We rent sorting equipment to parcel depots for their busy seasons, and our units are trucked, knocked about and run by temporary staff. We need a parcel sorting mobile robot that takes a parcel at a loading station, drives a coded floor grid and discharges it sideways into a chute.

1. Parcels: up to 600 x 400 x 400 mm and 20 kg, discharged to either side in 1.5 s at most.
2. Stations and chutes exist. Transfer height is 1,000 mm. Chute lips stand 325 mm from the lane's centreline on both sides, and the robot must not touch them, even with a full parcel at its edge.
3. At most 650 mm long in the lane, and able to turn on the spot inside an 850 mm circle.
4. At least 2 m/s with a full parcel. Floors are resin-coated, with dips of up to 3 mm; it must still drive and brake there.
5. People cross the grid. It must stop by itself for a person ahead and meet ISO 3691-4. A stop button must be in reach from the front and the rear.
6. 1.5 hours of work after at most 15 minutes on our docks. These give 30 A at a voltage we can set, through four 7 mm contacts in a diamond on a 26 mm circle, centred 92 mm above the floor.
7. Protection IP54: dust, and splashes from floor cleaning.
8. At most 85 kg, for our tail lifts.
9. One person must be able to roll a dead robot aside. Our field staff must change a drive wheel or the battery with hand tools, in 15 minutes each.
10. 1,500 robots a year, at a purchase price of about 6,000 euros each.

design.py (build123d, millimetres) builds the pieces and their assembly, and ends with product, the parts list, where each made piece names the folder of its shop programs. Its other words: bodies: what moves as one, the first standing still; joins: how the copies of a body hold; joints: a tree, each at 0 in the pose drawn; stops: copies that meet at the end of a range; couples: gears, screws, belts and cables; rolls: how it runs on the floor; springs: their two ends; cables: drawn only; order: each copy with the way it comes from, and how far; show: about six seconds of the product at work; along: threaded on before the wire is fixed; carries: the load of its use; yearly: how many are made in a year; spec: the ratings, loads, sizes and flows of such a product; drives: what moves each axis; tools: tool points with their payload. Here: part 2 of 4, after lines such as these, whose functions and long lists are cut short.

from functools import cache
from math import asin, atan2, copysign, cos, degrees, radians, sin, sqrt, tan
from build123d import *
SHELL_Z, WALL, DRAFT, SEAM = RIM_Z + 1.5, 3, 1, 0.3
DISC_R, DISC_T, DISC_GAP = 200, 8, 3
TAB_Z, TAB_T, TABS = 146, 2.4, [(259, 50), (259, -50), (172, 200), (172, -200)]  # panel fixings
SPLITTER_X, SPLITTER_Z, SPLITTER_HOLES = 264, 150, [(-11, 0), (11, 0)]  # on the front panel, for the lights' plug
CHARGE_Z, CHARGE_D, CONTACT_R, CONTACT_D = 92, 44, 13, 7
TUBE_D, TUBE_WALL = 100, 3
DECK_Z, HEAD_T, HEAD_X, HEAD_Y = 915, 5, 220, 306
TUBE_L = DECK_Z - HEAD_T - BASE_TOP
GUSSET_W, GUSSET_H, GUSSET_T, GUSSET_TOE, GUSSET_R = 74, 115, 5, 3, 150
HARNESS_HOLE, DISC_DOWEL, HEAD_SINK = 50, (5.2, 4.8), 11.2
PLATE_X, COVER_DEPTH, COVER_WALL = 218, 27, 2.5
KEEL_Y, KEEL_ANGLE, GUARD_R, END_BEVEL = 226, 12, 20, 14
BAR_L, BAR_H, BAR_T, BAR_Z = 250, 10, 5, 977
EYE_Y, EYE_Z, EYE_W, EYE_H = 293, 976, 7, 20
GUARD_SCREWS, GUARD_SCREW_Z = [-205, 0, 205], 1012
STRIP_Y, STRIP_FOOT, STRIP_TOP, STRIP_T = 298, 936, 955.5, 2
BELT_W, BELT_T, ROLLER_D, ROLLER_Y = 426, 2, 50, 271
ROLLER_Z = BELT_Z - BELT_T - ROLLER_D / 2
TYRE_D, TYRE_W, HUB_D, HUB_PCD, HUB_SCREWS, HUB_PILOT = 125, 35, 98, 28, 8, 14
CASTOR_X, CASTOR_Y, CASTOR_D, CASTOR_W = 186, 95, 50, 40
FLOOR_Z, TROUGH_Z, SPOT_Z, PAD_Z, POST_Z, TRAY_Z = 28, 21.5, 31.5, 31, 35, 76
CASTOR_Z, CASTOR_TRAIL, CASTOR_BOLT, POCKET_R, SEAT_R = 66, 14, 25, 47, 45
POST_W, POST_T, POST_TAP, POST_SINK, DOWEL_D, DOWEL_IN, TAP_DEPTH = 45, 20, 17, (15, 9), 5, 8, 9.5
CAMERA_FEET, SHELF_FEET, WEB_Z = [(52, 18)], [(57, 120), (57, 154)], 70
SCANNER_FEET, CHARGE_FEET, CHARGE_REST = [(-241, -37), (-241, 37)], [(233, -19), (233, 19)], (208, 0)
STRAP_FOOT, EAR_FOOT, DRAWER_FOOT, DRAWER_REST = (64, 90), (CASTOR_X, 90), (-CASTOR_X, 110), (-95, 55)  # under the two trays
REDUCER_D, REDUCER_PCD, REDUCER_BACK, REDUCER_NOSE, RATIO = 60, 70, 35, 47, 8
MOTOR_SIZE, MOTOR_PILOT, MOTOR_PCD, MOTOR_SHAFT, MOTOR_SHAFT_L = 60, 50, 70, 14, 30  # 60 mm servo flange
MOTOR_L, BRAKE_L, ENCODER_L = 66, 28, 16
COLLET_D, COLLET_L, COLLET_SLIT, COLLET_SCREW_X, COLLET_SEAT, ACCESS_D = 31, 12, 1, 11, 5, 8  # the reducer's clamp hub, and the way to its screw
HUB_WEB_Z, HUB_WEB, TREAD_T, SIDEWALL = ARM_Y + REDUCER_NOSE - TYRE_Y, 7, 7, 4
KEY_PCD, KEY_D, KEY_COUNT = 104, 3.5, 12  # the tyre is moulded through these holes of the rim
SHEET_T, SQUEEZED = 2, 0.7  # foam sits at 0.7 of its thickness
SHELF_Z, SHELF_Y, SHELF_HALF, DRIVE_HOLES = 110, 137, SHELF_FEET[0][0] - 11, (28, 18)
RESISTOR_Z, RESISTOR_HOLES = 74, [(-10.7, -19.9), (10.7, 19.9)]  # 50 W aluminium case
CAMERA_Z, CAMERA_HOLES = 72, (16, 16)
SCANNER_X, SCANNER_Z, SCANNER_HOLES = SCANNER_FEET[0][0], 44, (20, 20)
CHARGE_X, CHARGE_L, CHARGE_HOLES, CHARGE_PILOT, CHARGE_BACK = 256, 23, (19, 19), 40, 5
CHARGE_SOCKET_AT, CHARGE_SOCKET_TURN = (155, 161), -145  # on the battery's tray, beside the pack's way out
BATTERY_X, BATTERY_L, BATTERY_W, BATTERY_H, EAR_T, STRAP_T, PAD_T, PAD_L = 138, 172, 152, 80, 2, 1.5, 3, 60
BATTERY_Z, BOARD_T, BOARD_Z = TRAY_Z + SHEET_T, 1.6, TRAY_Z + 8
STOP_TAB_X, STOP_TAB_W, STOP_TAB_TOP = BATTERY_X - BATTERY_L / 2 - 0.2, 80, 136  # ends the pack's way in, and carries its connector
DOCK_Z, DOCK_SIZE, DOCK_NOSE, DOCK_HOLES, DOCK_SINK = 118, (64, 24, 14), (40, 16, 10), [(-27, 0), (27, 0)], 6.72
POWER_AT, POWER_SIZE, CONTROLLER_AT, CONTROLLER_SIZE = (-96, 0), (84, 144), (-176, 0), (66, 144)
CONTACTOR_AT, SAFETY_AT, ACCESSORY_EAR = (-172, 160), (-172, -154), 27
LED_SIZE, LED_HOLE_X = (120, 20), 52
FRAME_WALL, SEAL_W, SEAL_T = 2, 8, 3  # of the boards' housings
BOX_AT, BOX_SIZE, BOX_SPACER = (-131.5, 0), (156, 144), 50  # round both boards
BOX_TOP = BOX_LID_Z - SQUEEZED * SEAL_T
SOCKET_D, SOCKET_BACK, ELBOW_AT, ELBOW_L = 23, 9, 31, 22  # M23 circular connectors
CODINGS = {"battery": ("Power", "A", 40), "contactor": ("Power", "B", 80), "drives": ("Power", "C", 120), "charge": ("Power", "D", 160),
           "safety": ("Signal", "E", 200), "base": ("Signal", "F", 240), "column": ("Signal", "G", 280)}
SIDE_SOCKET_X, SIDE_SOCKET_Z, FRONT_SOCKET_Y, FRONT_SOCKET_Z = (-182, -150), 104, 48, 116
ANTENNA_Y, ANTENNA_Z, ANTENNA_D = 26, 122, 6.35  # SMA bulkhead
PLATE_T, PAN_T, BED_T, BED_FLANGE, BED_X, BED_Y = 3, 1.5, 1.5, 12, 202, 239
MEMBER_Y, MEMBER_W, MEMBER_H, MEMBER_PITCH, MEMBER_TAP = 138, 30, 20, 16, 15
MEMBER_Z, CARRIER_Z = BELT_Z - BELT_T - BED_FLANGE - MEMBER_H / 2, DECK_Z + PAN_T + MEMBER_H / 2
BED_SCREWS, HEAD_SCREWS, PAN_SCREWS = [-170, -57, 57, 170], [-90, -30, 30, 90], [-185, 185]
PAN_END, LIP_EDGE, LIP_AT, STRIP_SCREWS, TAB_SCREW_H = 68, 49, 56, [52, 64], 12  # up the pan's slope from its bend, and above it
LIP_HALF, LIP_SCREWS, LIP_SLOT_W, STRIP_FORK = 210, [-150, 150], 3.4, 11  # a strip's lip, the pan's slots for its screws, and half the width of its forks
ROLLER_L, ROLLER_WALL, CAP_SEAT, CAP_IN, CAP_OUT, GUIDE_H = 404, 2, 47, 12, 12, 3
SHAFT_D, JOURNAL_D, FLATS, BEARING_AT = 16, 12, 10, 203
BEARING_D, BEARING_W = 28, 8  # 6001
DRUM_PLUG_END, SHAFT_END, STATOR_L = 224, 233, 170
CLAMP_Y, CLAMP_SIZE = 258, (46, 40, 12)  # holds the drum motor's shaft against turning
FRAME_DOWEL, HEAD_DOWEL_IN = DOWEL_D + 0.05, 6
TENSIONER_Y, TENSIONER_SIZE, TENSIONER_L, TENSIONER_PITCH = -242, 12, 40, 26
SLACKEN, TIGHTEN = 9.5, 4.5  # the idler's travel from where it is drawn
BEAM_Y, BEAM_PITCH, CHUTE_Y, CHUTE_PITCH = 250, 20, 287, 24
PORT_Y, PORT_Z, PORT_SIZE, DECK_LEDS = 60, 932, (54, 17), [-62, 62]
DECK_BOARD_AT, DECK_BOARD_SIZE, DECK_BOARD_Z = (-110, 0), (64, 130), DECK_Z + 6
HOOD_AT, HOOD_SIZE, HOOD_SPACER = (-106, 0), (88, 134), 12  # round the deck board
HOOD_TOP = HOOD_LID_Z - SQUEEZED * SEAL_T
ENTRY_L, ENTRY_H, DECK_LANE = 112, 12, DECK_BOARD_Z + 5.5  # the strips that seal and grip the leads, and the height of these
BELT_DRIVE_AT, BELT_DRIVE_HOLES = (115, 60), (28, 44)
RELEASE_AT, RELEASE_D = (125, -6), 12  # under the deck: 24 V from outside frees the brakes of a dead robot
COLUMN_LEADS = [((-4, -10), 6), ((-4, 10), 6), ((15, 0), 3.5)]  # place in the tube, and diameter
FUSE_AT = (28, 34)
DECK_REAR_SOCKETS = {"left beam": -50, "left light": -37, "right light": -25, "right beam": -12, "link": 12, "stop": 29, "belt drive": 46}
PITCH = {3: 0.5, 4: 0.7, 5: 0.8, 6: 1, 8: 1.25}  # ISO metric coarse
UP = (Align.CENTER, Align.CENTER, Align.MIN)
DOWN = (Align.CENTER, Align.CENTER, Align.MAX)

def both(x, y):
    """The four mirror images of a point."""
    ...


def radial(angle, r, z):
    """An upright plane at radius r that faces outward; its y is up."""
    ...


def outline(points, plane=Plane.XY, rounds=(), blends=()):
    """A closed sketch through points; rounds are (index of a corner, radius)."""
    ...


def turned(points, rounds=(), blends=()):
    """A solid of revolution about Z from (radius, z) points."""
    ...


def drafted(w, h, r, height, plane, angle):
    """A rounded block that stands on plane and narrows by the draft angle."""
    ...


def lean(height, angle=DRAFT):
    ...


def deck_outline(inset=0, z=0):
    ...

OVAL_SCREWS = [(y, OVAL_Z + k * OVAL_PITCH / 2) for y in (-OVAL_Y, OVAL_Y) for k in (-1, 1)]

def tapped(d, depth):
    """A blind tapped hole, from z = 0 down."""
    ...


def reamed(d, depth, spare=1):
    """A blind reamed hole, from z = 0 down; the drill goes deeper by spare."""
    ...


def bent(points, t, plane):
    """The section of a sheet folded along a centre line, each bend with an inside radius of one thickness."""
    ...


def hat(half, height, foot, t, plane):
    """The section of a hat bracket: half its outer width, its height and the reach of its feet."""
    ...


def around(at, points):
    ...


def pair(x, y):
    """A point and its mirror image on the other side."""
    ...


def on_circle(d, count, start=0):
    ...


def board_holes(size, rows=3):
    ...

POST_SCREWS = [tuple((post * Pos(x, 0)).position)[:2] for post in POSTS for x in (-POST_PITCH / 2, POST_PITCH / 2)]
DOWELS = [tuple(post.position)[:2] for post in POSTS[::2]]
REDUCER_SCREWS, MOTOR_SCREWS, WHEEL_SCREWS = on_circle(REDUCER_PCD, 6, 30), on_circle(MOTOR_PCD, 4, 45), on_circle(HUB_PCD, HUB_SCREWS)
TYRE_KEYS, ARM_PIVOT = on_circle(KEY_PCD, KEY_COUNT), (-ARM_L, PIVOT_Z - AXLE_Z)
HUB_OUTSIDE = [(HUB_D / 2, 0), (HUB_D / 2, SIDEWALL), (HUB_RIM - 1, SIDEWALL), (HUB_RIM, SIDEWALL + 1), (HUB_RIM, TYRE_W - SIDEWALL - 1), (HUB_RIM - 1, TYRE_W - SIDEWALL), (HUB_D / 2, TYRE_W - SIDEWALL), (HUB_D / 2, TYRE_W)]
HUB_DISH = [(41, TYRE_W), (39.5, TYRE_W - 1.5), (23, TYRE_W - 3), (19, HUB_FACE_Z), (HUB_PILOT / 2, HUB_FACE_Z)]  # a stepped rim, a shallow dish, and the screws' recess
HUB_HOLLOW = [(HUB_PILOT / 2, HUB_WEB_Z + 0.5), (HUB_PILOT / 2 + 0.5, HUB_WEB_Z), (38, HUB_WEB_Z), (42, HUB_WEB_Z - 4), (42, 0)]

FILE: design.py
def make_wheel_hub():
    with BuildPart() as part:
        revolve(outline(HUB_OUTSIDE + HUB_DISH + HUB_HOLLOW, Plane.XZ), Axis.Z)
        with Locations(*WHEEL_SCREWS):
            Cylinder(2.25, TYRE_W, align=UP, mode=Mode.SUBTRACT)
        with Locations(*TYRE_KEYS):
            Cylinder(KEY_D / 2, TYRE_W, align=UP, mode=Mode.SUBTRACT)
    return part.part


def tyre_outside():
    r = TYRE_D / 2
    return turned([(0, 0), (r - 0.4, 0), (r, TYRE_W / 2 - 3), (r, TYRE_W / 2 + 3), (r - 0.4, TYRE_W), (0, TYRE_W)], [(1, 3), (4, 3)])


def make_tyre():
    """Polyurethane, moulded round the hub's rim and through its holes, which carry the torque; the tread is crowned."""
    with BuildPart() as part:
        add(tyre_outside())
        add(turned([(0, 0), *HUB_OUTSIDE, (0, TYRE_W)]), mode=Mode.SUBTRACT)
        with Locations(*[(x, y, SIDEWALL) for x, y in TYRE_KEYS]):
            Cylinder(KEY_D / 2, TYRE_W - 2 * SIDEWALL, align=UP)
    return part.part


HUB_MOUTH = 5 - REDUCER_BACK
COLLET_SCREW = Pos(COLLET_SCREW_X, COLLET_SEAT, HUB_MOUTH + COLLET_L / 2) * Rot(X=-90)
ACCESS = COLLET_SCREW * Pos(0, 0, MOTOR_SIZE / 2 - COLLET_SEAT)


def make_reducer_housing():
    with BuildPart() as part:
        with BuildSketch(Plane.XY.offset(-REDUCER_BACK)):
            RectangleRounded(MOTOR_SIZE, MOTOR_SIZE, 6)
        extrude(amount=REDUCER_BACK - 8)
        Cylinder(40, 8, align=DOWN)
        Cylinder(REDUCER_D / 2 - 0.02, REDUCER_NOSE - 2, align=UP)
        chamfer(part.edges().group_by(Axis.Z)[-1], 1)
        add(turned([(0, -REDUCER_BACK), (MOTOR_PILOT / 2, -REDUCER_BACK), (MOTOR_PILOT / 2, 4 - REDUCER_BACK), (18, 4 - REDUCER_BACK), (18, -8), (23.5, -8),
                    (23.5, 37), (21.1, 37), (21.1, REDUCER_NOSE), (0, REDUCER_NOSE)]), mode=Mode.SUBTRACT)
        with Locations(*REDUCER_SCREWS):
            Cylinder(2.5, 7, align=DOWN, mode=Mode.SUBTRACT)
        with Locations(*[(x, y, -REDUCER_BACK) for x, y in MOTOR_SCREWS]):
            Cylinder(2.5, 11, align=UP, mode=Mode.SUBTRACT)
        with Locations(COLLET_SCREW):
            Cylinder(ACCESS_D / 2, MOTOR_SIZE, align=UP, mode=Mode.SUBTRACT)
    return part.part


def make_reducer_output():
    """Planet carrier, shaft and wheel flange."""
    with BuildPart() as part:
        add(turned([(0, 10), (4.5, 10), (4.5, -1), (22, -1), (22, 11), (15, 11), (15, 12), (12.5, 12), (12.5, 37), (15, 37), (15, 38), (21, 38), (21, REDUCER_NOSE),
                    (HUB_PILOT / 2 - 0.02, REDUCER_NOSE), (HUB_PILOT / 2 - 0.02, REDUCER_NOSE + 7.5), (HUB_PILOT / 2 - 0.5, REDUCER_NOSE + 8), (0, REDUCER_NOSE + 8)]))
        with Locations(*[(x, y, REDUCER_NOSE) for x, y in WHEEL_SCREWS]):
            Cylinder(2, 8.5, align=DOWN, mode=Mode.SUBTRACT)
    return part.part


def make_reducer_sun():
    """The sun pinion and its keyed hub. The motor's shaft slides in, and a screw draws the slit collar shut on it."""
    r, floor, step = MOTOR_SHAFT / 2, MOTOR_SHAFT_L + 1 - REDUCER_BACK, HUB_MOUTH + COLLET_L
    with BuildPart() as part:
        add(turned([(r, HUB_MOUTH + 0.5), (r + 0.5, HUB_MOUTH), (COLLET_D / 2, HUB_MOUTH), (COLLET_D / 2, step), (13, step), (13, -1.5), (4, -1.5), (4, 9), (0, 9), (0, floor), (r, floor)]))
        with Locations((0, r, HUB_MOUTH)):
            Box(5, 4.6, floor - HUB_MOUTH, align=UP, mode=Mode.SUBTRACT)
        with Locations((COLLET_D / 2, 0, step)):
            Box(COLLET_D, COLLET_SLIT, COLLET_L, align=DOWN, mode=Mode.SUBTRACT)
            Box(COLLET_D, COLLET_D, COLLET_SLIT, align=UP, mode=Mode.SUBTRACT)
        with Locations(COLLET_SCREW):
            Cylinder(3.7, COLLET_D, align=UP, mode=Mode.SUBTRACT)
            Cylinder(2.25, COLLET_SEAT, align=DOWN, mode=Mode.SUBTRACT)
            Cylinder(2, COLLET_D, align=DOWN, mode=Mode.SUBTRACT)
    return part.part


def make_reducer_plug():
    """Shuts the way to the clamp screw."""
    r = ACCESS_D / 2 + 0.1
    with BuildPart() as part:
        add(turned([(0, -5), (r - 0.6, -5), (r, -4), (r, 0), (r + 1, 0), (r + 1, 1), (0, 1)]))
    return part.part


def ring(bore, outside, width):
    with BuildPart() as part:
        Cylinder(outside / 2, width, align=UP)
        Cylinder(bore / 2, width, align=UP, mode=Mode.SUBTRACT)
    return part.part


def motor_section(top, length, bore):
    """A length of the servo's square case, fluted for its four screws."""
    with BuildPart() as part:
        with BuildSketch(Plane.XY.offset(top)):
            Rectangle(MOTOR_SIZE, MOTOR_SIZE)
            with Locations(*[(1.12 * x, 1.12 * y) for x, y in MOTOR_SCREWS]):
                RectangleRounded(16, 16, 5, mode=Mode.SUBTRACT)
            Circle(bore / 2, mode=Mode.SUBTRACT)
        extrude(amount=-length)
    return part.part


def make_motor_stator():
    with BuildPart() as part:
        with BuildSketch():
            RectangleRounded(MOTOR_SIZE, MOTOR_SIZE, 6)
            with Locations(*MOTOR_SCREWS):
                Circle(2.75, mode=Mode.SUBTRACT)
        extrude(amount=-8)
        Cylinder(MOTOR_PILOT / 2 - 0.02, 3, align=UP)
        Cylinder(MOTOR_SHAFT / 2 + 0.05, 20, mode=Mode.SUBTRACT)
        add(motor_section(-8, MOTOR_L - 8, 31))
    return part.part


def make_motor_rotor():
    """Shaft, magnets and brake disc."""
    r, back = MOTOR_SHAFT / 2, -MOTOR_L
    with BuildPart() as part:
        add(turned([(0, MOTOR_SHAFT_L), (r - 0.5, MOTOR_SHAFT_L), (r, MOTOR_SHAFT_L - 0.5), (r, -8.2), (15, -8.2), (15, back + 0.2), (4, back + 0.2), (4, back - 20), (17, back - 20), (17, back - 24), (4, back - 24), (4, back - BRAKE_L - 4), (0, back - BRAKE_L - 4)]))
        with Locations((0, r, MOTOR_SHAFT_L - 2)):
            Box(5, 4, 20, align=DOWN)  # DIN 6885 key
    return part.part


BRAKE_GLAND, ENCODER_GLAND = (-13, 36, -MOTOR_L - 12), (13, 36, -MOTOR_L - BRAKE_L - 8)


def make_motor_brake():
    with BuildPart() as part:
        add(motor_section(-MOTOR_L, BRAKE_L, 8.1))
        with Locations((0, 0, -MOTOR_L - 22)):
            Cylinder(17.5, 4.4, mode=Mode.SUBTRACT)
        with Locations(Pos(BRAKE_GLAND) * Rot(X=90)):
            Cylinder(6, 7, align=UP)
    return part.part


def make_motor_encoder():
    with BuildPart() as part:
        add(motor_section(-MOTOR_L - BRAKE_L, ENCODER_L - 3, 30))
        with Locations((0, 0, 3 - MOTOR_L - BRAKE_L - ENCODER_L)):
            Cylinder(24, 3, align=DOWN)
        with Locations(Pos(ENCODER_GLAND) * Rot(X=90)):
            Cylinder(4.5, 7, align=UP)
    return part.part


# ================================================================ Castor: origin on the floor under the swivel
def make_castor_plate():
    with BuildPart() as part:
        with BuildSketch(Plane.XY.offset(CASTOR_Z)):
            RectangleRounded(2 * CASTOR_BOLT + 14, 2 * CASTOR_BOLT + 14, 7)
            with Locations(*both(CASTOR_BOLT, CASTOR_BOLT)):
                Circle(3.3, mode=Mode.SUBTRACT)
        extrude(amount=-3)
        add(turned([(0, CASTOR_Z - 1), (23, CASTOR_Z - 1), (23, CASTOR_Z - 9), (0, CASTOR_Z - 9)]))
        add(turned([(0, CASTOR_Z), (10, CASTOR_Z), (10, CASTOR_Z - 4), (6.05, CASTOR_Z - 4), (6.05, CASTOR_Z - 9), (0, CASTOR_Z - 9)]), mode=Mode.SUBTRACT)
    return part.part


def make_castor_fork():
    r = CASTOR_D / 2
    with BuildPart() as part:
        add(turned([(0, CASTOR_Z - 1), (9.5, CASTOR_Z - 1), (9.5, CASTOR_Z - 3.9), (6, CASTOR_Z - 3.9), (6, CASTOR_Z - 9.05), (22, CASTOR_Z - 9.05), (22, CASTOR_D + 2), (0, CASTOR_D + 2)]))
        with BuildSketch(Plane.XZ):
            add(outline([(-18, CASTOR_D + 3), (CASTOR_TRAIL - 8, r - 10), (CASTOR_TRAIL + 11, r - 10), (20, CASTOR_D + 3)], rounds=[(1, 8), (2, 8)]))
            with Locations((CASTOR_TRAIL, r)):
                Circle(4.05, mode=Mode.SUBTRACT)
        extrude(amount=4, both=True)
    return part.part


def make_castor_wheel():
    r, half = CASTOR_D / 2, CASTOR_W / 2
    side = [(4, 4.2), (9, 4.2), (9, 5), (r, 5), (r, half), (16, half), (15, half - 2), (0, half - 2)]
    with BuildPart() as part:
        add(turned([(x, -z) for x, z in reversed(side)] + side, [(k, 3) for k in (3, 4, 11, 12)]))
    return part.part


# ================================================================ Brackets and trays of the base
RESISTOR = Plane.YZ.offset(SHELF_HALF).location * Pos(0, RESISTOR_Z - PAD_Z)


def make_drive_shelf():
    """One leg takes the heat of the brake resistor."""
    foot_x = SHELF_FEET[0][0]
    with BuildPart() as part:
        extrude(hat(SHELF_HALF, SHELF_Z - PAD_Z, foot_x + 9, SHEET_T, Plane.XZ), 27, both=True)
        with Locations(*both(foot_x, SHELF_FEET[1][1] - SHELF_Y), *both(*DRIVE_HOLES)):
            Cylinder(2.25, SHELF_Z, align=UP, mode=Mode.SUBTRACT)
        with Locations(*[RESISTOR * Pos(p) for p in RESISTOR_HOLES]):
            Cylinder(2.1, 3 * SHEET_T, mode=Mode.SUBTRACT)
    return part.part


def make_camera_bracket():
    """The sealed camera looks straight at the floor, and its glass is wiped from below."""
    foot_x = CAMERA_FEET[0][0]
    with BuildPart() as part:
        extrude(hat(foot_x - 10, CAMERA_Z - PAD_Z, foot_x + 8, SHEET_T, Plane.XZ), 27, both=True)
        for points, d in ((both(*CAMERA_FEET[0]), 4.5), (both(*CAMERA_HOLES), 3.4), ([(0, 0)], 32.3)):
            with Locations(*points):
                Cylinder(d / 2, CAMERA_Z, align=UP, mode=Mode.SUBTRACT)
    return part.part


def make_scanner_bracket():
    """Slots let the scanner be aimed."""
    y = SCANNER_FEET[1][1]
    with BuildPart() as part:
        with BuildSketch():
            RectangleRounded(50, 52, 4)
            RectangleRounded(20, 2 * y + 16, 4)
            with Locations((0, -y), (0, y)):
                SlotOverall(7.5, 4.5, mode=Mode.SUBTRACT)
            with Locations(*both(*SCANNER_HOLES)):
                Circle(1.7, mode=Mode.SUBTRACT)
        extrude(amount=SHEET_T)
    return part.part


def make_charge_bracket():
    """The long foot bears on a pad of the chassis when the dock pushes."""
    x, z = CHARGE_X - PLATE_T / 2, CHARGE_Z - PAD_Z
    with BuildPart() as part:
        extrude(bent([(CHARGE_REST[0] - 8, PLATE_T / 2), (x, PLATE_T / 2), (x, z + 28)], PLATE_T, Plane.XZ), 28, both=True)
        with Locations(*CHARGE_FEET):
            Cylinder(2.25, 10, mode=Mode.SUBTRACT)
        with BuildSketch(Plane.YZ.offset(x)):
            with Locations((0, z)):
                Circle(CHARGE_PILOT / 2)
                with Locations(*both(*CHARGE_HOLES)):
                    Circle(2.25)
        extrude(amount=PLATE_T, both=True, mode=Mode.SUBTRACT)
    return part.part


CONTACTS, CONTACT_HEAD, CONTACT_HOLE = on_circle(2 * CONTACT_R, 4, 90), 1.5, 5
CONTACT_SHANK, CONTACT_L, STUD_D, STUD_THREAD, STUD_NUT_H, LUG_T = 24, 37, 4, 10.5, 3.2, 1
CHARGE_SPIGOT = [(CHARGE_PILOT / 2 - 1, -CHARGE_BACK), (CHARGE_PILOT / 2 - 0.2, 0.8 - CHARGE_BACK), (CHARGE_PILOT / 2 - 0.2, 0)]
CHARGE_PROFILE = [(33, 0), (33, 10), (CHARGE_D / 2, 10), (CHARGE_D / 2, CHARGE_L - 1), (CHARGE_D / 2 - 1, CHARGE_L)]


def make_charge_block():
    """Its spigot reaches through the bracket, and keeps nuts and lugs off the steel."""
    with BuildPart() as part:
        revolve(outline([(0, -CHARGE_BACK), *CHARGE_SPIGOT, *CHARGE_PROFILE, (0, CHARGE_L)], Plane.XZ), Axis.Z)
        for points, d in ((CONTACTS, CONTACT_HOLE), (both(*CHARGE_HOLES), 4)):
            with Locations(*points):
                Cylinder(d / 2, 2 * CHARGE_L, mode=Mode.SUBTRACT)
    return part.part


CONTACT_FIT, STUD_BLANK = CONTACT_HOLE + 0.08, round(STUD_D - 0.65 * PITCH[STUD_D], 2)
CONTACT_STEM = [(STUD_BLANK / 2, -CONTACT_SHANK - 1.5), (CONTACT_FIT / 2, -CONTACT_SHANK)]
CONTACT_FACE = [(CONTACT_FIT / 2, 0), (CONTACT_D / 2, 0), (CONTACT_D / 2, CONTACT_HEAD), (0, CONTACT_HEAD)]


def make_charge_contact():
    """Knurled, and pressed into the block. Its M4 stud stands out behind, and takes its lead's crimped lug between two nuts."""
    stud = [(0, -CONTACT_L), (STUD_D / 2, -CONTACT_L), (STUD_D / 2, STUD_THREAD - CONTACT_L), (STUD_BLANK / 2, STUD_THREAD - CONTACT_L)]
    with BuildPart() as part:
        revolve(outline(stud + CONTACT_STEM + CONTACT_FACE, Plane.XZ), Axis.Z)
    return part.part


def tray_plan(half):
    """A tray's outline from one side of it, all but the first corner rounded."""
    last = 2 * len(half) - 1
    return outline(half + [(x, -y) for x, y in reversed(half)], rounds=[(j, 5) for k in range(1, len(half)) for j in (k, last - k)])


DOCK = Plane(origin=(STOP_TAB_X - SHEET_T, 0, DOCK_Z), x_dir=(0, 1, 0), z_dir=(1, 0, 0)).location


def battery_tray_blank():
    """Two ears, a waist between the posts, wings on the castor domes, an arm for the charge port's socket, and the stop tab."""
    (x, y), middle, end = STRAP_FOOT, STOP_TAB_X - SHEET_T / 2, BATTERY_X + BATTERY_L / 2
    with BuildPart() as part:
        extrude(tray_plan([(x, STOP_TAB_W / 2), (x, y - 22), (x - 9, y - 12), (x - 9, y + 10), (x + 12, y + 10), (x + 35, 77), (134, 77), (150, y + 5), (160, y + 12), (end, y + 12)]), SHEET_T)
        with BuildSketch():
            with Locations(Pos(CHARGE_SOCKET_AT) * Pos(0, 19)):
                RectangleRounded(38, 120, 12, align=(Align.CENTER, Align.MAX))
            with Locations(CHARGE_SOCKET_AT):
                Circle(SOCKET_D / 2 + 0.2, mode=Mode.SUBTRACT)
        extrude(amount=SHEET_T)
        extrude(bent([(x, SHEET_T / 2), (middle, SHEET_T / 2), (middle, STOP_TAB_TOP - TRAY_Z)], SHEET_T, Plane.XZ), STOP_TAB_W / 2, both=True)
        with Locations(*pair(*STRAP_FOOT), *pair(*EAR_FOOT)):
            Cylinder(2.75, 10, mode=Mode.SUBTRACT)
        with BuildSketch(Plane(Pos(0, 0, -TRAY_Z) * DOCK)):
            RectangleRounded(DOCK_NOSE[0] + 1, DOCK_NOSE[1] + 1, 2)
        extrude(amount=SHEET_T, mode=Mode.SUBTRACT)
    return part.part


def make_battery_tray():
    with BuildPart() as part:
        add(battery_tray_blank())
        with Locations(*[Pos(0, 0, -TRAY_Z) * DOCK * Pos(x, y, SHEET_T) for x, y in DOCK_HOLES]):
            CounterSinkHole(1.7, DOCK_SINK / 2, depth=SHEET_T + 1, counter_sink_angle=90)  # ISO 10642 M3
    return part.part


STRAP_H = BATTERY_H + SQUEEZED * PAD_T


def make_battery_strap():
    """The pack slides in under its foam pad."""
    y = STRAP_FOOT[1]
    with BuildPart() as part:
        extrude(hat(BATTERY_W / 2 + 1 + STRAP_T, STRAP_H + STRAP_T, y + 9, STRAP_T, Plane.YZ), 9, both=True)
        with Locations((0, y), (0, -y)):
            Cylinder(2.75, 10, mode=Mode.SUBTRACT)
    return part.part


BASE_STANDOFFS = around(POWER_AT, board_holes(POWER_SIZE)) + around(CONTROLLER_AT, board_holes(CONTROLLER_SIZE))
EARS = [(-ACCESSORY_EAR, 0), (ACCESSORY_EAR, 0)]
ACCESSORY_SCREWS = around(CONTACTOR_AT, EARS) + around(SAFETY_AT, EARS)


def make_board_tray():
    """A drawer: with the scanner, its plugs and two screws off, it slides out to the front between the posts."""
    with BuildPart() as part:
        with BuildSketch():
            add(tray_plan([(-49, 60), (-56, 77), (-122, 77), (-136, 95), (-136, 170), (-214, 170)]))
            for points, d in ((pair(*DRAWER_FOOT), 5.5), (BASE_STANDOFFS, 4.2), (ACCESSORY_SCREWS, 5.4)):
                with Locations(*points):
                    Circle(d / 2, mode=Mode.SUBTRACT)
        extrude(amount=SHEET_T, dir=(0, 0, 1))
    return part.part


# ================================================================ The boards' housings: the box has sealed sockets, the hood two entry strips
BOX_POSTS = [p for p in BASE_STANDOFFS if p[1] and abs(p[0] - BOX_AT[0]) > 50]

BOARD_SCREWS = [p for p in BASE_STANDOFFS if p not in BOX_POSTS]
HOOD_POSTS = around(DECK_BOARD_AT, board_holes(DECK_BOARD_SIZE, 2))
BOX_H, HOOD_H = BOX_TOP - BATTERY_Z, HOOD_TOP - DECK_Z - PAN_T
SEAL_CORNER = 3


def grown(size, by):
    """Length, width and corner radius of a seal's opening, grown all round."""
    return size[0] + 2 * by, size[1] + 2 * by, SEAL_CORNER + by


def frame_outside(size, height):
    with BuildPart() as part:
        add(drafted(*grown(size, 1 + FRAME_WALL), height, Plane.XY, -DRAFT))
        add(drafted(*grown(size, SEAL_W), FRAME_WALL, Plane.XY.offset(height).rotated((180, 0, 0)), DRAFT))
        fillet(part.faces().filter_by(Plane.XY).sort_by(Axis.Z)[1].inner_wires()[0].edges(), FRAME_WALL / 2)
    return part.part


def frame(size, height):
    """A wall with a foot turned in, to bond to the sheet below, and a rim turned out, to seat the seal."""
    with BuildPart() as part:
        add(frame_outside(size, height))
        add(drafted(*grown(size, 1), height, Plane.XY.offset(FRAME_WALL), -DRAFT), mode=Mode.SUBTRACT)
        fillet(part.edges().filter_by_position(Axis.Z, FRAME_WALL - 0.01, FRAME_WALL + 0.01), FRAME_WALL / 2)
        add(drafted(*grown(size, -2), FRAME_WALL, Plane.XY, -DRAFT), mode=Mode.SUBTRACT)
    return part.part


def seal(size):
    """Soft closed-cell foam; it is drawn unsqueezed, sunk into its lid."""
    with BuildPart() as part:
        with BuildSketch():
            RectangleRounded(*grown(size, SEAL_W))
            RectangleRounded(*grown(size, 0), mode=Mode.SUBTRACT)
        extrude(amount=SEAL_T)
    return part.part


def lid(middle, size, posts):
    with BuildPart() as part:
        with BuildSketch():
            RectangleRounded(*grown(size, SEAL_W))
            with Locations(*[(x - middle[0], y - middle[1]) for x, y in posts]):
                Circle(1.7, mode=Mode.SUBTRACT)
        extrude(amount=SHEET_T)
    return part.part


def box_wall(angle, along, z):
    """A place on the inside of the box's wall that faces that way; its z points outward and its y up."""
    half = BOX_SIZE[angle % 180 != 0] / 2 + 1 + lean(z - BATTERY_Z - FRAME_WALL)
    return Pos(BOX_AT) * radial(angle, half, z).location * Pos(along, 0) * Rot(X=DRAFT)


BOX_SOCKETS = {"battery": box_wall(90, BOX_AT[0] - SIDE_SOCKET_X[1], SIDE_SOCKET_Z), "contactor": box_wall(90, BOX_AT[0] - SIDE_SOCKET_X[0], SIDE_SOCKET_Z),
               "drives": box_wall(270, SIDE_SOCKET_X[1] - BOX_AT[0], SIDE_SOCKET_Z), "safety": box_wall(270, SIDE_SOCKET_X[0] - BOX_AT[0], SIDE_SOCKET_Z),
               "base": box_wall(180, FRONT_SOCKET_Y, FRONT_SOCKET_Z), "column": box_wall(180, -FRONT_SOCKET_Y, FRONT_SOCKET_Z)}
ANTENNAS = [box_wall(180, y, ANTENNA_Z) for y in (ANTENNA_Y, -ANTENNA_Y)]
BOX_HOLES = [(Pos(-BOX_AT[0], 0, -BATTERY_Z) * place, d) for places, d in ((BOX_SOCKETS.values(), SOCKET_D + 0.5), (ANTENNAS, 6.5)) for place in places]


def make_box_frame():
    with BuildPart() as part:
        add(frame(BOX_SIZE, BOX_H))
        for place, d in BOX_HOLES:
            with Locations(place):
                Cylinder(d / 2, 3 * FRAME_WALL, mode=Mode.SUBTRACT)
    return part.part


def make_box_seal():
    return seal(BOX_SIZE)


def make_box_lid():
    return lid(BOX_AT, BOX_SIZE, BOX_POSTS)


def entry_outline(grow=0):
    """A notch for an entry strip; y = 0 is the hood's rim."""
    half, slope = ENTRY_L / 2 + grow, lean(ENTRY_H, 5)
    return [(-half - slope, 0), (-half, -ENTRY_H - grow), (half, -ENTRY_H - grow), (half + slope, 0)]


def make_hood_frame():
    with BuildPart() as part:
        add(frame(HOOD_SIZE, HOOD_H))
        extrude(outline(entry_outline(), Plane.YZ.shift_origin((0, 0, HOOD_H))), HOOD_SIZE[0], both=True, mode=Mode.SUBTRACT)
    return part.part


def deck_lead_d(socket):
    return {"link": 6, "stop": 4, "belt drive": 4}.get(socket, 3)


def entry_strip(end, sockets):
    """Slit to each hole, so that it goes onto the finished leads; the lid's seal presses it into its notch."""
    with BuildPart() as part:
        extrude(outline(entry_outline(0.1)), SEAL_W - 1.5, dir=(0, 0, 1))
        extrude(outline(entry_outline(1.5)), 1.5, dir=(0, 0, -1))
        for name, y in sockets.items():
            with Locations((end * y, DECK_LANE - HOOD_TOP)):
                Cylinder(deck_lead_d(name) / 2, 3 * SEAL_W, mode=Mode.SUBTRACT)
    return part.part


def make_hood_seal():
    return seal(HOOD_SIZE)


def make_hood_lid():
    return lid(HOOD_AT, HOOD_SIZE, HOOD_POSTS)


# ================================================================ Circuit boards, bare
def bare_board(size, holes, pegs=(), peg_d=0):
    """pegs: holes that locate a fuse holder or a socket."""
    with BuildPart() as part:
        with BuildSketch():
            RectangleRounded(*size, 2)
            with Locations(*holes):
                Circle(1.6, mode=Mode.SUBTRACT)
            for peg in pegs:
                with Locations(peg):
                    Circle(peg_d / 2, mode=Mode.SUBTRACT)
        extrude(amount=BOARD_T)
    return part.part


LED_HOLES = [(-LED_HOLE_X, 0), (LED_HOLE_X, 0)]


def make_power_board():
    return bare_board(POWER_SIZE, board_holes(POWER_SIZE), [FUSE_AT], 2.4)


def make_controller_board():
    return bare_board(CONTROLLER_SIZE, board_holes(CONTROLLER_SIZE))


def make_deck_board():
    pegs = around((DECK_BOARD_SIZE[0] / 2 - 4.6, DECK_REAR_SOCKETS["link"]), [(0, -3.85), (0, 3.85)])  # Micro-Fit 3.0, ten poles
    return bare_board(DECK_BOARD_SIZE, board_holes(DECK_BOARD_SIZE, 2), pegs, 3)


def make_light_board():
    return bare_board(LED_SIZE, LED_HOLES)


# ================================================================ Column
def make_column_tube():
    return ring(TUBE_D - 2 * TUBE_WALL, TUBE_D, TUBE_L)


def foot_disc_blank():
    with BuildPart() as part:
        with BuildSketch():
            Circle(DISC_R)
            Circle(HARNESS_HOLE / 2, mode=Mode.SUBTRACT)
            with Locations(*POST_SCREWS):
                Circle(3.3, mode=Mode.SUBTRACT)
        extrude(amount=DISC_T)
    return part.part


def make_foot_disc():
    with BuildPart() as part:
        add(foot_disc_blank())
        with Locations(*[Pos(p) * Rot(X=180) for p in DOWELS]):
            add(reamed(*DISC_DOWEL, 0), mode=Mode.SUBTRACT)
    return part.part


HEAD_HOLES = [(x, s * MEMBER_Y) for s in (-1, 1) for x in HEAD_SCREWS]
HEAD_DOWELS = pair(0, MEMBER_Y)


def head_plate_blank():
    with BuildPart() as part:
        with BuildSketch():
            RectangleRounded(HEAD_X, HEAD_Y, 10)
            Circle(HARNESS_HOLE / 2 + 0.2, mode=Mode.SUBTRACT)
        extrude(amount=HEAD_T)
    return part.part


def make_head_plate():
    with BuildPart() as part:
        add(head_plate_blank())
        with Locations(*[Pos(p) * Rot(X=180) for p in HEAD_HOLES]):
            CounterSinkHole(2.75, HEAD_SINK / 2, counter_sink_angle=90)  # ISO 10642 M5
        with Locations(*HEAD_DOWELS):
            Cylinder(DISC_DOWEL[0] / 2, HEAD_T, align=UP, mode=Mode.SUBTRACT)
    return part.part


def make_gusset():
    with BuildPart() as part:
        with BuildSketch():
            with BuildLine():
                Polyline((GUSSET_TOE, GUSSET_H), (0, GUSSET_H), (0, 4), (4, 0), (GUSSET_W, 0), (GUSSET_W, GUSSET_TOE))
                RadiusArc((GUSSET_W, GUSSET_TOE), (GUSSET_TOE, GUSSET_H), GUSSET_R)
            make_face()
        extrude(amount=GUSSET_T, dir=(0, 0, 1))
    return part.part


# ================================================================ Conveyor frame
MEMBER_SCREWS = [(s * MEMBER_Y + k * MEMBER_PITCH / 2, z) for z in (MEMBER_Z, CARRIER_Z) for s in (-1, 1) for k in (-1, 1)]
FRAME_DOWELS = [(s * MEMBER_Y, z) for z in (MEMBER_Z, CARRIER_Z) for s in (-1, 1)]
LED_STANDOFFS = [(x + dx, BAR_Z) for x in DECK_LEDS for dx, _ in LED_HOLES]
BEAM_SCREWS = [(s * BEAM_Y + k * BEAM_PITCH / 2, GUARD_SCREW_Z) for s in (-1, 1) for k in (-1, 1)]
CHUTE_SCREWS = [(s * CHUTE_Y, EYE_Z + k * CHUTE_PITCH / 2) for s in (-1, 1) for k in (-1, 1)]
TENSIONER_SCREWS = [(TENSIONER_Y, ROLLER_Z + k * TENSIONER_PITCH / 2) for k in (-1, 1)]
CLAMP_SCREWS = [(-y, z) for y, z in TENSIONER_SCREWS]
SLOPE = Pos(0, KEEL_Y, PAN_T / 2) * Rot(X=KEEL_ANGLE) * Pos(0, 0, PAN_T / 2)  # the upper face of the pan's end, from the deck's underside; y runs up the slope


def on_slope(along, above, base=0):
    """(y, z) of a place over the pan's sloping end."""
    p = (SLOPE * Pos(0, along, above)).position
    return p.Y, p.Z + base


TAB_HOLES = [on_slope(along, TAB_SCREW_H, DECK_Z) for along in STRIP_SCREWS]
TAB_SCREWS = [(s * y, z) for s in (-1, 1) for y, z in TAB_HOLES]
STRIP_TRAVEL, STRIP_SHIFT = SLACKEN + TIGHTEN + 0.5, (TIGHTEN - SLACKEN) / 2  # length and middle of the slots in which the idler's strip follows it


def make_side_plate():
    """x along the belt, y up. The shafts' flats sit in two slots; the screws of the idler's strip in a third, along the pan's slope."""
    y, z = on_slope(sum(STRIP_SCREWS) / 2 + STRIP_SHIFT, TAB_SCREW_H, DECK_Z)
    with BuildPart() as part:
        with BuildSketch():
            with Locations((ROLLER_Y, ROLLER_Z)):
                Circle(JOURNAL_D / 2 + 0.1)
                Rectangle(20, FLATS + 0.2, mode=Mode.INTERSECT)
            with Locations(((SLACKEN - TIGHTEN) / 2 - ROLLER_Y, ROLLER_Z)):
                RectangleRounded(JOURNAL_D + SLACKEN + TIGHTEN, FLATS + 0.2, 1.5)
            with Locations((-y, z)):
                SlotCenterToCenter(STRIP_SCREWS[1] - STRIP_SCREWS[0] + STRIP_TRAVEL, 4.5, rotation=-KEEL_ANGLE)
            with Locations((-PORT_Y, PORT_Z), (PORT_Y, PORT_Z)):
                SlotOverall(*PORT_SIZE)
            for points, d in ((MEMBER_SCREWS, 6.6), (OVAL_SCREWS, 7.1), (LED_STANDOFFS, 4.2), (BEAM_SCREWS + CHUTE_SCREWS, 3), (TENSIONER_SCREWS, 5.5), (TAB_HOLES, 4.5), (CLAMP_SCREWS, 6.4), (FRAME_DOWELS, FRAME_DOWEL),
                              ([(x, GUARD_SCREW_Z) for x in GUARD_SCREWS], 3.8), ([(x, GUARD_SCREW_Z) for x in (-BEAM_Y, BEAM_Y)], 5)):
                with Locations(*points):
                    Circle(d / 2)
        openings = part.pending_faces[:]
        extrude(deck_outline(COVER_WALL + 0.5), PLATE_T)
        extrude(Sketch(openings), PLATE_T, mode=Mode.SUBTRACT)
    return part.part


def bar(holes, d):
    """A bar between the side plates, with two threads and a dowel in each end."""
    with BuildPart() as part:
        Box(2 * PLATE_X, MEMBER_W, MEMBER_H)
        with Locations(*[Plane(origin=(x, y, 0), z_dir=(x, 0, 0)) for x, y in both(PLATE_X, MEMBER_PITCH / 2)]):
            add(tapped(6, MEMBER_TAP), mode=Mode.SUBTRACT)
        with Locations(*[Plane(origin=(x, 0, 0), z_dir=(x, 0, 0)) for x in (-PLATE_X, PLATE_X)]):
            add(reamed(DOWEL_D, DOWEL_IN, 0), mode=Mode.SUBTRACT)
        with Locations(*[(x, 0) for x in holes]):
            Cylinder(d / 2, MEMBER_H, mode=Mode.SUBTRACT)
    return part.part


def make_cross_member():
    return bar(BED_SCREWS, 4.5)


def make_carrier_bar():
    """The dowel in its underside locates the deck on the column."""
    with BuildPart() as part:
        add(bar(HEAD_SCREWS + PAN_SCREWS, 5))
        with Locations(Pos(0, 0, -MEMBER_H / 2) * Rot(X=180)):
            add(reamed(DOWEL_D, HEAD_DOWEL_IN, 0), mode=Mode.SUBTRACT)
    return part.part


BED_HOLES = [(x, s * MEMBER_Y) for s in (-1, 1) for x in BED_SCREWS]


def make_slider_bed():
    x, z = BED_X - BED_T / 2, -BED_T / 2
    with BuildPart() as part:
        extrude(bent([(-x, -BED_FLANGE), (-x, z), (x, z), (x, -BED_FLANGE)], BED_T, Plane.XZ), BED_Y, both=True)
        with Locations(*BED_HOLES):
            Cylinder(3.55, 5, mode=Mode.SUBTRACT)
    return part.part


BELT_DRIVE_SCREWS = around(BELT_DRIVE_AT, both(*BELT_DRIVE_HOLES))
DECK_STANDOFFS = HOOD_POSTS + BELT_DRIVE_SCREWS
PAN_HOLES = [(x, s * MEMBER_Y) for s in (-1, 1) for x in PAN_SCREWS]


def make_underpan():
    """Its ends are screwed to the strips from below, through slots."""
    half = [(KEEL_Y, PAN_T / 2), on_slope(PAN_END, -PAN_T / 2)]
    with BuildPart() as part:
        extrude(bent([(-y, z) for y, z in reversed(half)] + half, PAN_T, Plane.YZ), PLATE_X - 0.3, both=True)
        for points, d in ((HEAD_HOLES + PAN_HOLES + HEAD_DOWELS, 5.5), (DECK_STANDOFFS, 4.2), ([(0, 0)], SOCKET_D + 0.4), ([RELEASE_AT], RELEASE_D + 0.4)):
            with Locations(*points):
                Cylinder(d / 2, 5, mode=Mode.SUBTRACT)
        for turn in (0, 180):
            with BuildSketch(Plane(Rot(Z=turn) * SLOPE)):
                with Locations(*[(x, LIP_AT + STRIP_SHIFT) for x in LIP_SCREWS]):
                    SlotCenterToCenter(STRIP_TRAVEL, LIP_SLOT_W, rotation=90)
            extrude(amount=2 * PAN_T, both=True, mode=Mode.SUBTRACT)
    return part.part


def make_end_strip():
    """Closes the nip under a roller to 3.5. Its forks straddle the roller's shaft and its lip lies on the pan's slope:
    with its screws eased it rides with the idler, and the gap stays between 3 and 4.7 over the whole adjustment."""
    x, y, back = PLATE_X - STRIP_T / 2, STRIP_Y - STRIP_T / 2, ROLLER_Y - STRIP_FORK
    foot, top, shaft = STRIP_FOOT - DECK_Z, STRIP_TOP - DECK_Z, ROLLER_Z - DECK_Z
    edge_y, edge_z = on_slope(LIP_EDGE, STRIP_T / 2)
    with BuildPart() as part:
        extrude(bent([(-x, back), (-x, y), (x, y), (x, back)], STRIP_T, Plane.XY), shaft + JOURNAL_D)
        with BuildSketch(Plane.YZ):
            add(outline([(STRIP_Y, foot), (STRIP_Y - 5, foot), (back, foot - lean(STRIP_Y - 5 - back, KEEL_ANGLE)), (back, shaft + 7), (ROLLER_Y + STRIP_FORK, shaft + 7), (ROLLER_Y + STRIP_FORK, top), (STRIP_Y, top)],
                        rounds=[(2, 3), (3, 2), (4, 2), (5, 3)]))
            with Locations((ROLLER_Y, shaft + 8)):
                SlotCenterToCenter(20, JOURNAL_D + 0.3, rotation=90, mode=Mode.SUBTRACT)
            with Locations(*around((0, -DECK_Z), TAB_HOLES)):
                Circle(2.7, mode=Mode.SUBTRACT)
        extrude(amount=PLATE_X + 1, both=True, mode=Mode.INTERSECT)
        extrude(bent([(edge_y, edge_z), (y, edge_z + lean(y - edge_y, KEEL_ANGLE)), (y, top)], STRIP_T, Plane.YZ), LIP_HALF, both=True)
        with Locations(*[SLOPE * Pos(x, LIP_AT) for x in LIP_SCREWS]):
            Cylinder(2.1, 3 * STRIP_T, mode=Mode.SUBTRACT)
    return part.part


def make_tensioner():
    with BuildPart() as part:
        Box(TENSIONER_SIZE, TENSIONER_L, TENSIONER_SIZE)
        with Locations((0, -TENSIONER_PITCH / 2), (0, TENSIONER_PITCH / 2)):
            Cylinder(2.5, TENSIONER_SIZE, mode=Mode.SUBTRACT)
        Cylinder(3, TENSIONER_SIZE, rotation=(0, 90, 0), mode=Mode.SUBTRACT)
    return part.part


CLAMP_BORE, CLAMP_HOLES = (ROLLER_Y - CLAMP_Y, 0), around((-CLAMP_Y, -ROLLER_Z), CLAMP_SCREWS)


def make_shaft_clamp():
    """A locked set screw presses on the upper flat of the drum motor's shaft."""
    with BuildPart() as part:
        Box(*CLAMP_SIZE)
        for points, d in (([CLAMP_BORE], JOURNAL_D), (CLAMP_HOLES, 5.5)):
            with Locations(*points):
                Cylinder(d / 2, CLAMP_SIZE[2], mode=Mode.SUBTRACT)
        with Locations(Pos(CLAMP_BORE) * Rot(X=-90)):
            Cylinder(3, CLAMP_SIZE[1], align=UP, mode=Mode.SUBTRACT)
    return part.part


# ================================================================ Rollers: z along the axis
TUBE_SEAT = [(r, ROLLER_L / 2 - z) for r, z in ((CAP_SEAT / 2 + 0.4, 0), (CAP_SEAT / 2, 0.4), (CAP_SEAT / 2, CAP_IN + 1), (ROLLER_D / 2 - ROLLER_WALL, CAP_IN + 1))]


def make_roller_tube():
    end = TUBE_SEAT[::-1] + [(ROLLER_D / 2, ROLLER_L / 2)]
    with BuildPart() as part:
        revolve(outline(end + [(r, -z) for r, z in reversed(end)], Plane.XZ), Axis.Z)
    return part.part


CAP_BEARING, BEARING_SEAT = BEARING_AT + BEARING_W - ROLLER_L / 2, BEARING_D - 0.016  # N7, for the ring that turns
CAP_OUTSIDE = [(CAP_SEAT / 2 - 0.5, -CAP_IN), (CAP_SEAT / 2 + 0.03, 1 - CAP_IN), (CAP_SEAT / 2 + 0.03, 0), (ROLLER_D / 2, 0), (ROLLER_D / 2, 2), (ROLLER_D / 2 - GUIDE_H - 1, 2), (ROLLER_D / 2 - GUIDE_H - 1, CAP_OUT)]
CAP_INSIDE = [(10, CAP_OUT), (10, CAP_BEARING), (BEARING_SEAT / 2, CAP_BEARING), (BEARING_SEAT / 2, 0.5), (BEARING_D / 2 + 0.5, 0), (18, -2), (18, -CAP_IN)]


def make_roller_cap():
    """Holds a 6001 bearing; the belt's guide runs against its collar."""
    with BuildPart() as part:
        revolve(outline(CAP_OUTSIDE + CAP_INSIDE, Plane.XZ), Axis.Z)
    return part.part


SHOULDER_AT, FLAT_AT, JOURNAL_FIT = BEARING_AT - 0.3, PLATE_X - 0.2, JOURNAL_D - 0.02  # the standing rings slide on


def journal(end):
    """The turned end of a roller's shaft, from its face inward; the lead-in goes below the flats."""
    return [(JOURNAL_FIT / 2 - 1.6, end), (JOURNAL_FIT / 2, end - 1.6), (JOURNAL_FIT / 2, SHOULDER_AT), (SHAFT_D / 2, SHOULDER_AT)]


def roller_shaft(front, rear):
    with BuildPart() as part:
        revolve(outline([(0, rear), *journal(rear), *[(r, -z) for r, z in reversed(journal(front))], (0, -front)], Plane.XZ), Axis.Z)
        with Locations(*[(0, y, z) for y, z in both(FLATS / 2 + 5, FLAT_AT + 15)]):
            Box(20, 10, 30, mode=Mode.SUBTRACT)
    return part.part


def make_idler_shaft():
    return roller_shaft(SHAFT_END, SHAFT_END)


def make_drum_stator():
    """The standing part of the motor roller: shaft and winding, with an M8 socket in the rear end."""
    with BuildPart() as part:
        add(roller_shaft(SHAFT_END, DRUM_PLUG_END))
        Cylinder(19, STATOR_L)
        with Locations((0, 0, DRUM_PLUG_END)):
            Cylinder(4, 7, align=DOWN, mode=Mode.SUBTRACT)
    return part.part


def make_drum_rotor():
    """Its turning part: tube, magnets, and end caps with their bearings."""
    bore, end = ROLLER_D / 2 - ROLLER_WALL, ROLLER_L / 2
    half = [(19.5, STATOR_L / 2), (bore, STATOR_L / 2), (bore, end - CAP_IN), (18, end - CAP_IN), (18, BEARING_AT), (JOURNAL_D / 2 + 0.03, BEARING_AT), (JOURNAL_D / 2 + 0.03, end + CAP_OUT),
            *[(r, end + z) for r, z in CAP_OUTSIDE[:3:-1]]]
    with BuildPart() as part:
        revolve(outline(half + [(r, -z) for r, z in reversed(half)], Plane.XZ), Axis.Z)
    return part.part


DRUM_PLUG_OUT = (0, -14, 8)


def make_drum_plug():
    with BuildPart() as part:
        add(turned([(0, -6), (4, -6), (4, 0), (6, 0), (6, 13), (0, 13)], [(4, 2)]))
        with Locations(Pos(DRUM_PLUG_OUT) * Rot(X=-90)):
            Cylinder(4, 12, align=UP)
    return part.part


def make_belt():
    """Endless, with a guide under each edge."""
    r = ROLLER_D / 2
    with BuildPart() as part:
        for start, width, inner in ((-BELT_W / 2, BELT_W, r), (ROLLER_L / 2 + 3, 6, r - GUIDE_H), (-ROLLER_L / 2 - 9, 6, r - GUIDE_H)):
            with BuildSketch(Plane.YZ.offset(start)):
                SlotCenterToCenter(2 * ROLLER_Y, ROLLER_D + 2 * BELT_T)
                SlotCenterToCenter(2 * ROLLER_Y, 2 * inner, mode=Mode.SUBTRACT)
            extrude(amount=width)
    return part.part


# ================================================================ Bought electrics, by their outsides
def case(size, r, holes=(), d=0, depth=0):
    """A box with rounded upright edges, standing on z = 0, with holes from below."""
    with BuildPart() as part:
        with BuildSketch():
            RectangleRounded(size[0], size[1], r)
        extrude(amount=size[2])
        for hole in holes:
            with Locations(hole):
                Cylinder(d / 2, depth, align=UP, mode=Mode.SUBTRACT)
    return part.part


def make_battery():
    """All its poles are in the recess at the front; it is drawn out by the handle at the rear."""
    with BuildPart() as part:
        Box(BATTERY_L, BATTERY_W, BATTERY_H, align=UP)
        fillet(part.edges(), 4)
        with Locations(Pos(-BATTERY_X, 0, -BATTERY_Z) * DOCK):
            add(case((DOCK_NOSE[0] + 0.4, DOCK_NOSE[1] + 0.4, DOCK_NOSE[2] + 0.5), 2), mode=Mode.SUBTRACT)
        with BuildSketch(Plane.XY.offset(BATTERY_H - 14)):
            with Locations((BATTERY_L / 2, 0)):
                RectangleRounded(56, 84, 12)
                RectangleRounded(42, 72, 6, mode=Mode.SUBTRACT)
        extrude(amount=8)
        x, y = EAR_FOOT
        with BuildSketch():
            with Locations((x - BATTERY_X, 0)):
                RectangleRounded(20, 2 * y + 18, 4)
                with Locations((0, -y), (0, y)):
                    Circle(2.75, mode=Mode.SUBTRACT)
        extrude(amount=EAR_T)
    return part.part


def make_battery_dock():
    """Its floating nose reaches through the stop tab."""
    with BuildPart() as part:
        with Locations(Rot(X=180)):
            add(case(DOCK_SIZE, 3, DOCK_HOLES, 3, 9))
        add(case(DOCK_NOSE, 2))
        chamfer(part.edges().group_by(Axis.Z)[-1], 1.5)
    return part.part


DRIVE_SIZE = (88, 64, 42)
MOTOR_SOCKETS, END_SOCKETS = {"motor": (-22, 26), "encoder": (6, 26)}, {"power": (-12, 26), "signal": (10, 26), "resistor": (0, 9), "speed": (20, 9)}  # along the inner face and along each end, and height
BELT_SOCKETS = {"power": (-33, -18), "signal": (-33, 4), "motor": (33, 12)}


def make_wheel_drive():
    """Both ends have the same sockets, so that one drive serves left and right."""
    length, width, height = DRIVE_SIZE
    with BuildPart() as part:
        add(case(DRIVE_SIZE, 3, both(*DRIVE_HOLES), 4, 8))
        with Locations(*[(x, 0, height) for x in range(-36, 37, 8)]):
            Box(4, width, 12, mode=Mode.SUBTRACT)
        with Locations(*[(x, -width / 2, z) for x, z in MOTOR_SOCKETS.values()]):
            Box(16, 4, 10)
        with Locations(*[(x, y, z) for x in (-length / 2, length / 2) for y, z in END_SOCKETS.values()]):
            Box(4, 16, 10)
    return part.part


def make_brake_resistor():
    with BuildPart() as part:
        add(case((29, 49, 2.5), 1, RESISTOR_HOLES, 3.4, 2.5))
        add(case((15, 49, 16), 1))
    return part.part


def make_belt_drive():
    with BuildPart() as part:
        add(case((66, 98, 2), 3, both(*BELT_DRIVE_HOLES), 3.4, 2))
        add(case((66, 78, 18), 3))
        with Locations(*[(x, y, 10) for x, y in BELT_SOCKETS.values()]):
            Box(8, 14, 10)
    return part.part


def make_camera():
    """Lens and ring light look down through the bracket."""
    with BuildPart() as part:
        add(case((42, 42, 34), 3, both(*CAMERA_HOLES), 3, 8))
        add(turned([(0, 1), (16, 1), (16, -12), (9, -12), (7, -8), (0, -8)]))
    return part.part


def make_scanner():
    with BuildPart() as part:
        add(case((50, 50, 35), 4, both(*SCANNER_HOLES), 3, 8))
        add(turned([(0, 34), (22, 34), (20, 58), (23, 58), (23, 68), (0, 68)], [(4, 3)]))
    return part.part


def accessory_foot():
    return case((2 * ACCESSORY_EAR + 12, 16, 4), 5, EARS, 4.5, 4)


def make_contactor():
    """A rubber boot covers each stud."""
    with BuildPart() as part:
        add(accessory_foot())
        Cylinder(20, 36, align=UP)
        with Locations((-10, 0, 36), (10, 0, 36)):
            Cone(8, 4.5, 12, align=UP)
    return part.part


SAFETY_H, SAFETY_SOCKETS = 40, {"main": (0, 8), "scanner": (-11, -11), "speed": (11, -11)}  # M12, with 17, 8 and 12 poles


def make_safety_controller():
    with BuildPart() as part:
        add(accessory_foot())
        add(case((42, 40, SAFETY_H - 10), 4))
        with Locations(*SAFETY_SOCKETS.values()):
            Cylinder(6, SAFETY_H, align=UP)
    return part.part


LUG_L, SPLITTER_H, LIGHT_PLUG_L = 18, 14, 28


def ring_lug(d):
    """For an M4 stud, crimped on a lead of that diameter, which leaves along x."""
    with BuildPart() as part:
        with BuildSketch():
            Circle(4)
            Rectangle(LUG_L / 2, d, align=(Align.MIN, Align.CENTER))
            Circle(2.15, mode=Mode.SUBTRACT)
        extrude(amount=LUG_T)
        with Locations(Pos(LUG_L, 0, d / 2 + LUG_T) * Rot(Y=90)):
            Cylinder(d / 2 + 0.7, LUG_L - 7, align=DOWN)
    return part.part


def make_light_splitter():
    """One socket for both front lights, whose leads are moulded on."""
    with BuildPart() as part:
        add(case((30, 12, TAB_T), 3, SPLITTER_HOLES, 3.2, TAB_T))
        add(case((14, 12, SPLITTER_H), 2))
        with Locations((0, 0, SPLITTER_H)):
            Cylinder(4, 7, align=DOWN, mode=Mode.SUBTRACT)
    return part.part


def make_light_plug():
    with BuildPart() as part:
        add(turned([(0, -6), (4, -6), (4, 0), (5, 0), (5, LIGHT_PLUG_L - 8), (3, LIGHT_PLUG_L), (0, LIGHT_PLUG_L)]))
    return part.part


def make_antenna():
    """Angled, on a bulkhead thread; it bears on the wall at z = 0."""
    with BuildPart() as part:
        add(turned([(0, -8), (ANTENNA_D / 2, -8), (ANTENNA_D / 2, 0), (5, 0), (5, 16), (0, 16)], [(4, 3)]))
        with Locations(Pos(0, 0, 11) * Rot(X=-90)):
            Cone(4, 3, 38, align=UP)
    return part.part


def keys(name, play=0):
    """The wide master key and the narrow coding key of an M23 connector."""
    return [Rot(Z=angle) * Pos(9, 0, 11 - play) * case((2 + 2 * play, width + 2 * play, 7), 0.5) for angle, width in ((0, 3), (CODINGS[name][2], 2))]


def panel_socket(name, back_d=20, back=SOCKET_BACK):
    """Goes in from behind, and seals on the wall at z = 0 with an O-ring in its flange."""
    r = SOCKET_D / 2
    with BuildPart() as part:
        add(turned([(0, -back), (back_d / 2, -back), (back_d / 2, -3), (14, -3), (14, 0), (r, 0), (r, 16.4), (r - 0.6, 17), (0, 17)]))
        add(keys(name, 0.1), mode=Mode.SUBTRACT)
    return part.part


def coupling(name, length):
    """A plug's nut and body, as it sits on its socket."""
    r = SOCKET_D / 2
    with BuildPart() as part:
        add(turned([(0, 17), (r, 17), (r, 7), (13.5, 7), (13.5, 20), (11, 22), (11, length), (0, length)], [(6, 4)]))
        add(keys(name))
    return part.part


def angled_plug(name):
    with BuildPart() as part:
        add(coupling(name, ELBOW_AT + 11.5))
        with Locations(Pos(0, 0, ELBOW_AT) * Rot(X=-90)):
            Cylinder(10, ELBOW_L, align=UP)
    return part.part


def make_release_socket():
    """Flush, behind a rubber flap."""
    r = RELEASE_D / 2
    with BuildPart() as part:
        add(turned([(0, -16), (r, -16), (r, 0), (r + 2, 0), (r + 1.5, 2), (r - 1, 2), (r - 1, 1), (0, 1)]))
    return part.part


def make_beam_sensor():
    with BuildPart() as part:
        add(case((BEAM_PITCH + 10, 11, 9), 2, [(-BEAM_PITCH / 2, 0), (BEAM_PITCH / 2, 0)], 3.2, 9))
        Cylinder(2.3, PLATE_T, align=DOWN)
    return part.part


def make_chute_sensor():
    """Its window looks out at 45 degrees, through the fascia's slot."""
    with BuildPart() as part:
        add(case((10, CHUTE_PITCH + 9, 13), 1.5, [(0, -CHUTE_PITCH / 2), (0, CHUTE_PITCH / 2)], 3.2, 13))
        extrude(outline([(1, 14), (6, 9), (6, 14)], Plane.XZ), 7, both=True, mode=Mode.SUBTRACT)
    return part.part


STOP_DEPTH, STOP_PLUG, COLLAR_H, BUTTON_DEPTH = 18, (12, 18, 8), 7, 26


def make_stop_button():
    """Bears on the panel at z = 0; a short body, and on its back a sealed angled plug whose lead leaves along y."""
    with BuildPart() as part:
        add(turned([(0, -STOP_DEPTH), (11, -STOP_DEPTH), (11, 0), (14, 0), (14, 3), (9, 4), (9, 8), (15, 9), (15, 18), (0, 20)], [(8, 4)]))
        with Locations((0, 0, -STOP_DEPTH - STOP_PLUG[2])):
            add(case(STOP_PLUG, 2))
    return part.part


def push_button(d):
    with BuildPart() as part:
        add(turned([(0, -BUTTON_DEPTH), (d / 2, -BUTTON_DEPTH), (d / 2, 0), (d / 2 + 1.5, 0), (d / 2, 2), (d / 2 - 2, 2), (d / 2 - 2, 3), (0, 3)]))
    return part.part


def make_cable_bush():
    """Its membrane grips each lead, and takes their weight."""
    r = HARNESS_HOLE / 2 + 0.1
    with BuildPart() as part:
        add(turned([(r - 2.5, 2), (r + 3, 2), (r + 3, 0), (r, 0), (r, -DISC_T), (0, -DISC_T), (0, 2 - DISC_T), (r - 2.5, 2 - DISC_T)], [(0, 1.5)]))
        for place, d in COLUMN_LEADS:
            with Locations(place):
                Cylinder(d / 2, DISC_T, align=DOWN, mode=Mode.SUBTRACT)
    return part.part


def make_port_grommet():
    length, width = PORT_SIZE
    with BuildPart() as part:
        for z, height, grow, mode in ((-1.5, 1.5, 4, Mode.ADD), (0, PLATE_T, 0.2, Mode.ADD), (PLATE_T, 1, 1.2, Mode.ADD), (-2, 8, -3, Mode.SUBTRACT)):
            with BuildSketch(Plane.XY.offset(z)):
                SlotOverall(length + grow, width + grow)
            extrude(amount=height, mode=mode)
    return part.part


# ================================================================ Standard parts
def screw(head, d, length, key, socket, shank_top=0):
    """head: its outline from the shank round to the axis."""
    tip = min(0.12 * d, 0.6)
    with BuildPart() as part:
        add(turned([(0, -length), (d / 2 - tip, -length), (d / 2, tip - length), (d / 2, shank_top), *head]))
        with BuildSketch(Plane.XY.offset(head[-1][1])):
            RegularPolygon(key / 2, 6, major_radius=False)
        extrude(amount=-socket, mode=Mode.SUBTRACT)
    return part.part


def cap_screw(d, length):
    """ISO 4762."""
    r, key = {3: (2.75, 2.5), 4: (3.5, 3), 5: (4.25, 4), 6: (5, 5), 8: (6.5, 6)}[d]
    return screw([(r, 0), (r, 0.9 * d), (0.9 * r, d), (0, d)], d, length, key, 0.55 * d)

def button_screw(d, length):
    """ISO 7380."""
    r, key = {3: (2.85, 2), 4: (3.8, 2.5), 5: (4.75, 3), 6: (5.25, 4)}[d]
    h = 0.55 * d
    return screw([(r, 0), (r, 0.15 * h), (0.9 * r, 0.4 * h), (0.7 * r, 0.75 * h), (0.47 * r, h), (0, h)], d, length, key, 0.6 * h)


def sunk_screw(d, length):
    """ISO 10642."""
    return screw([(1.12 * d, 0), (0, 0)], d, length, 0.6 * d, 0.44 * d, -0.62 * d)


def set_screw(d, length):
    """ISO 4026."""
    return screw([(0, 0)], d, length, d / 2, min(0.39 * length, d))
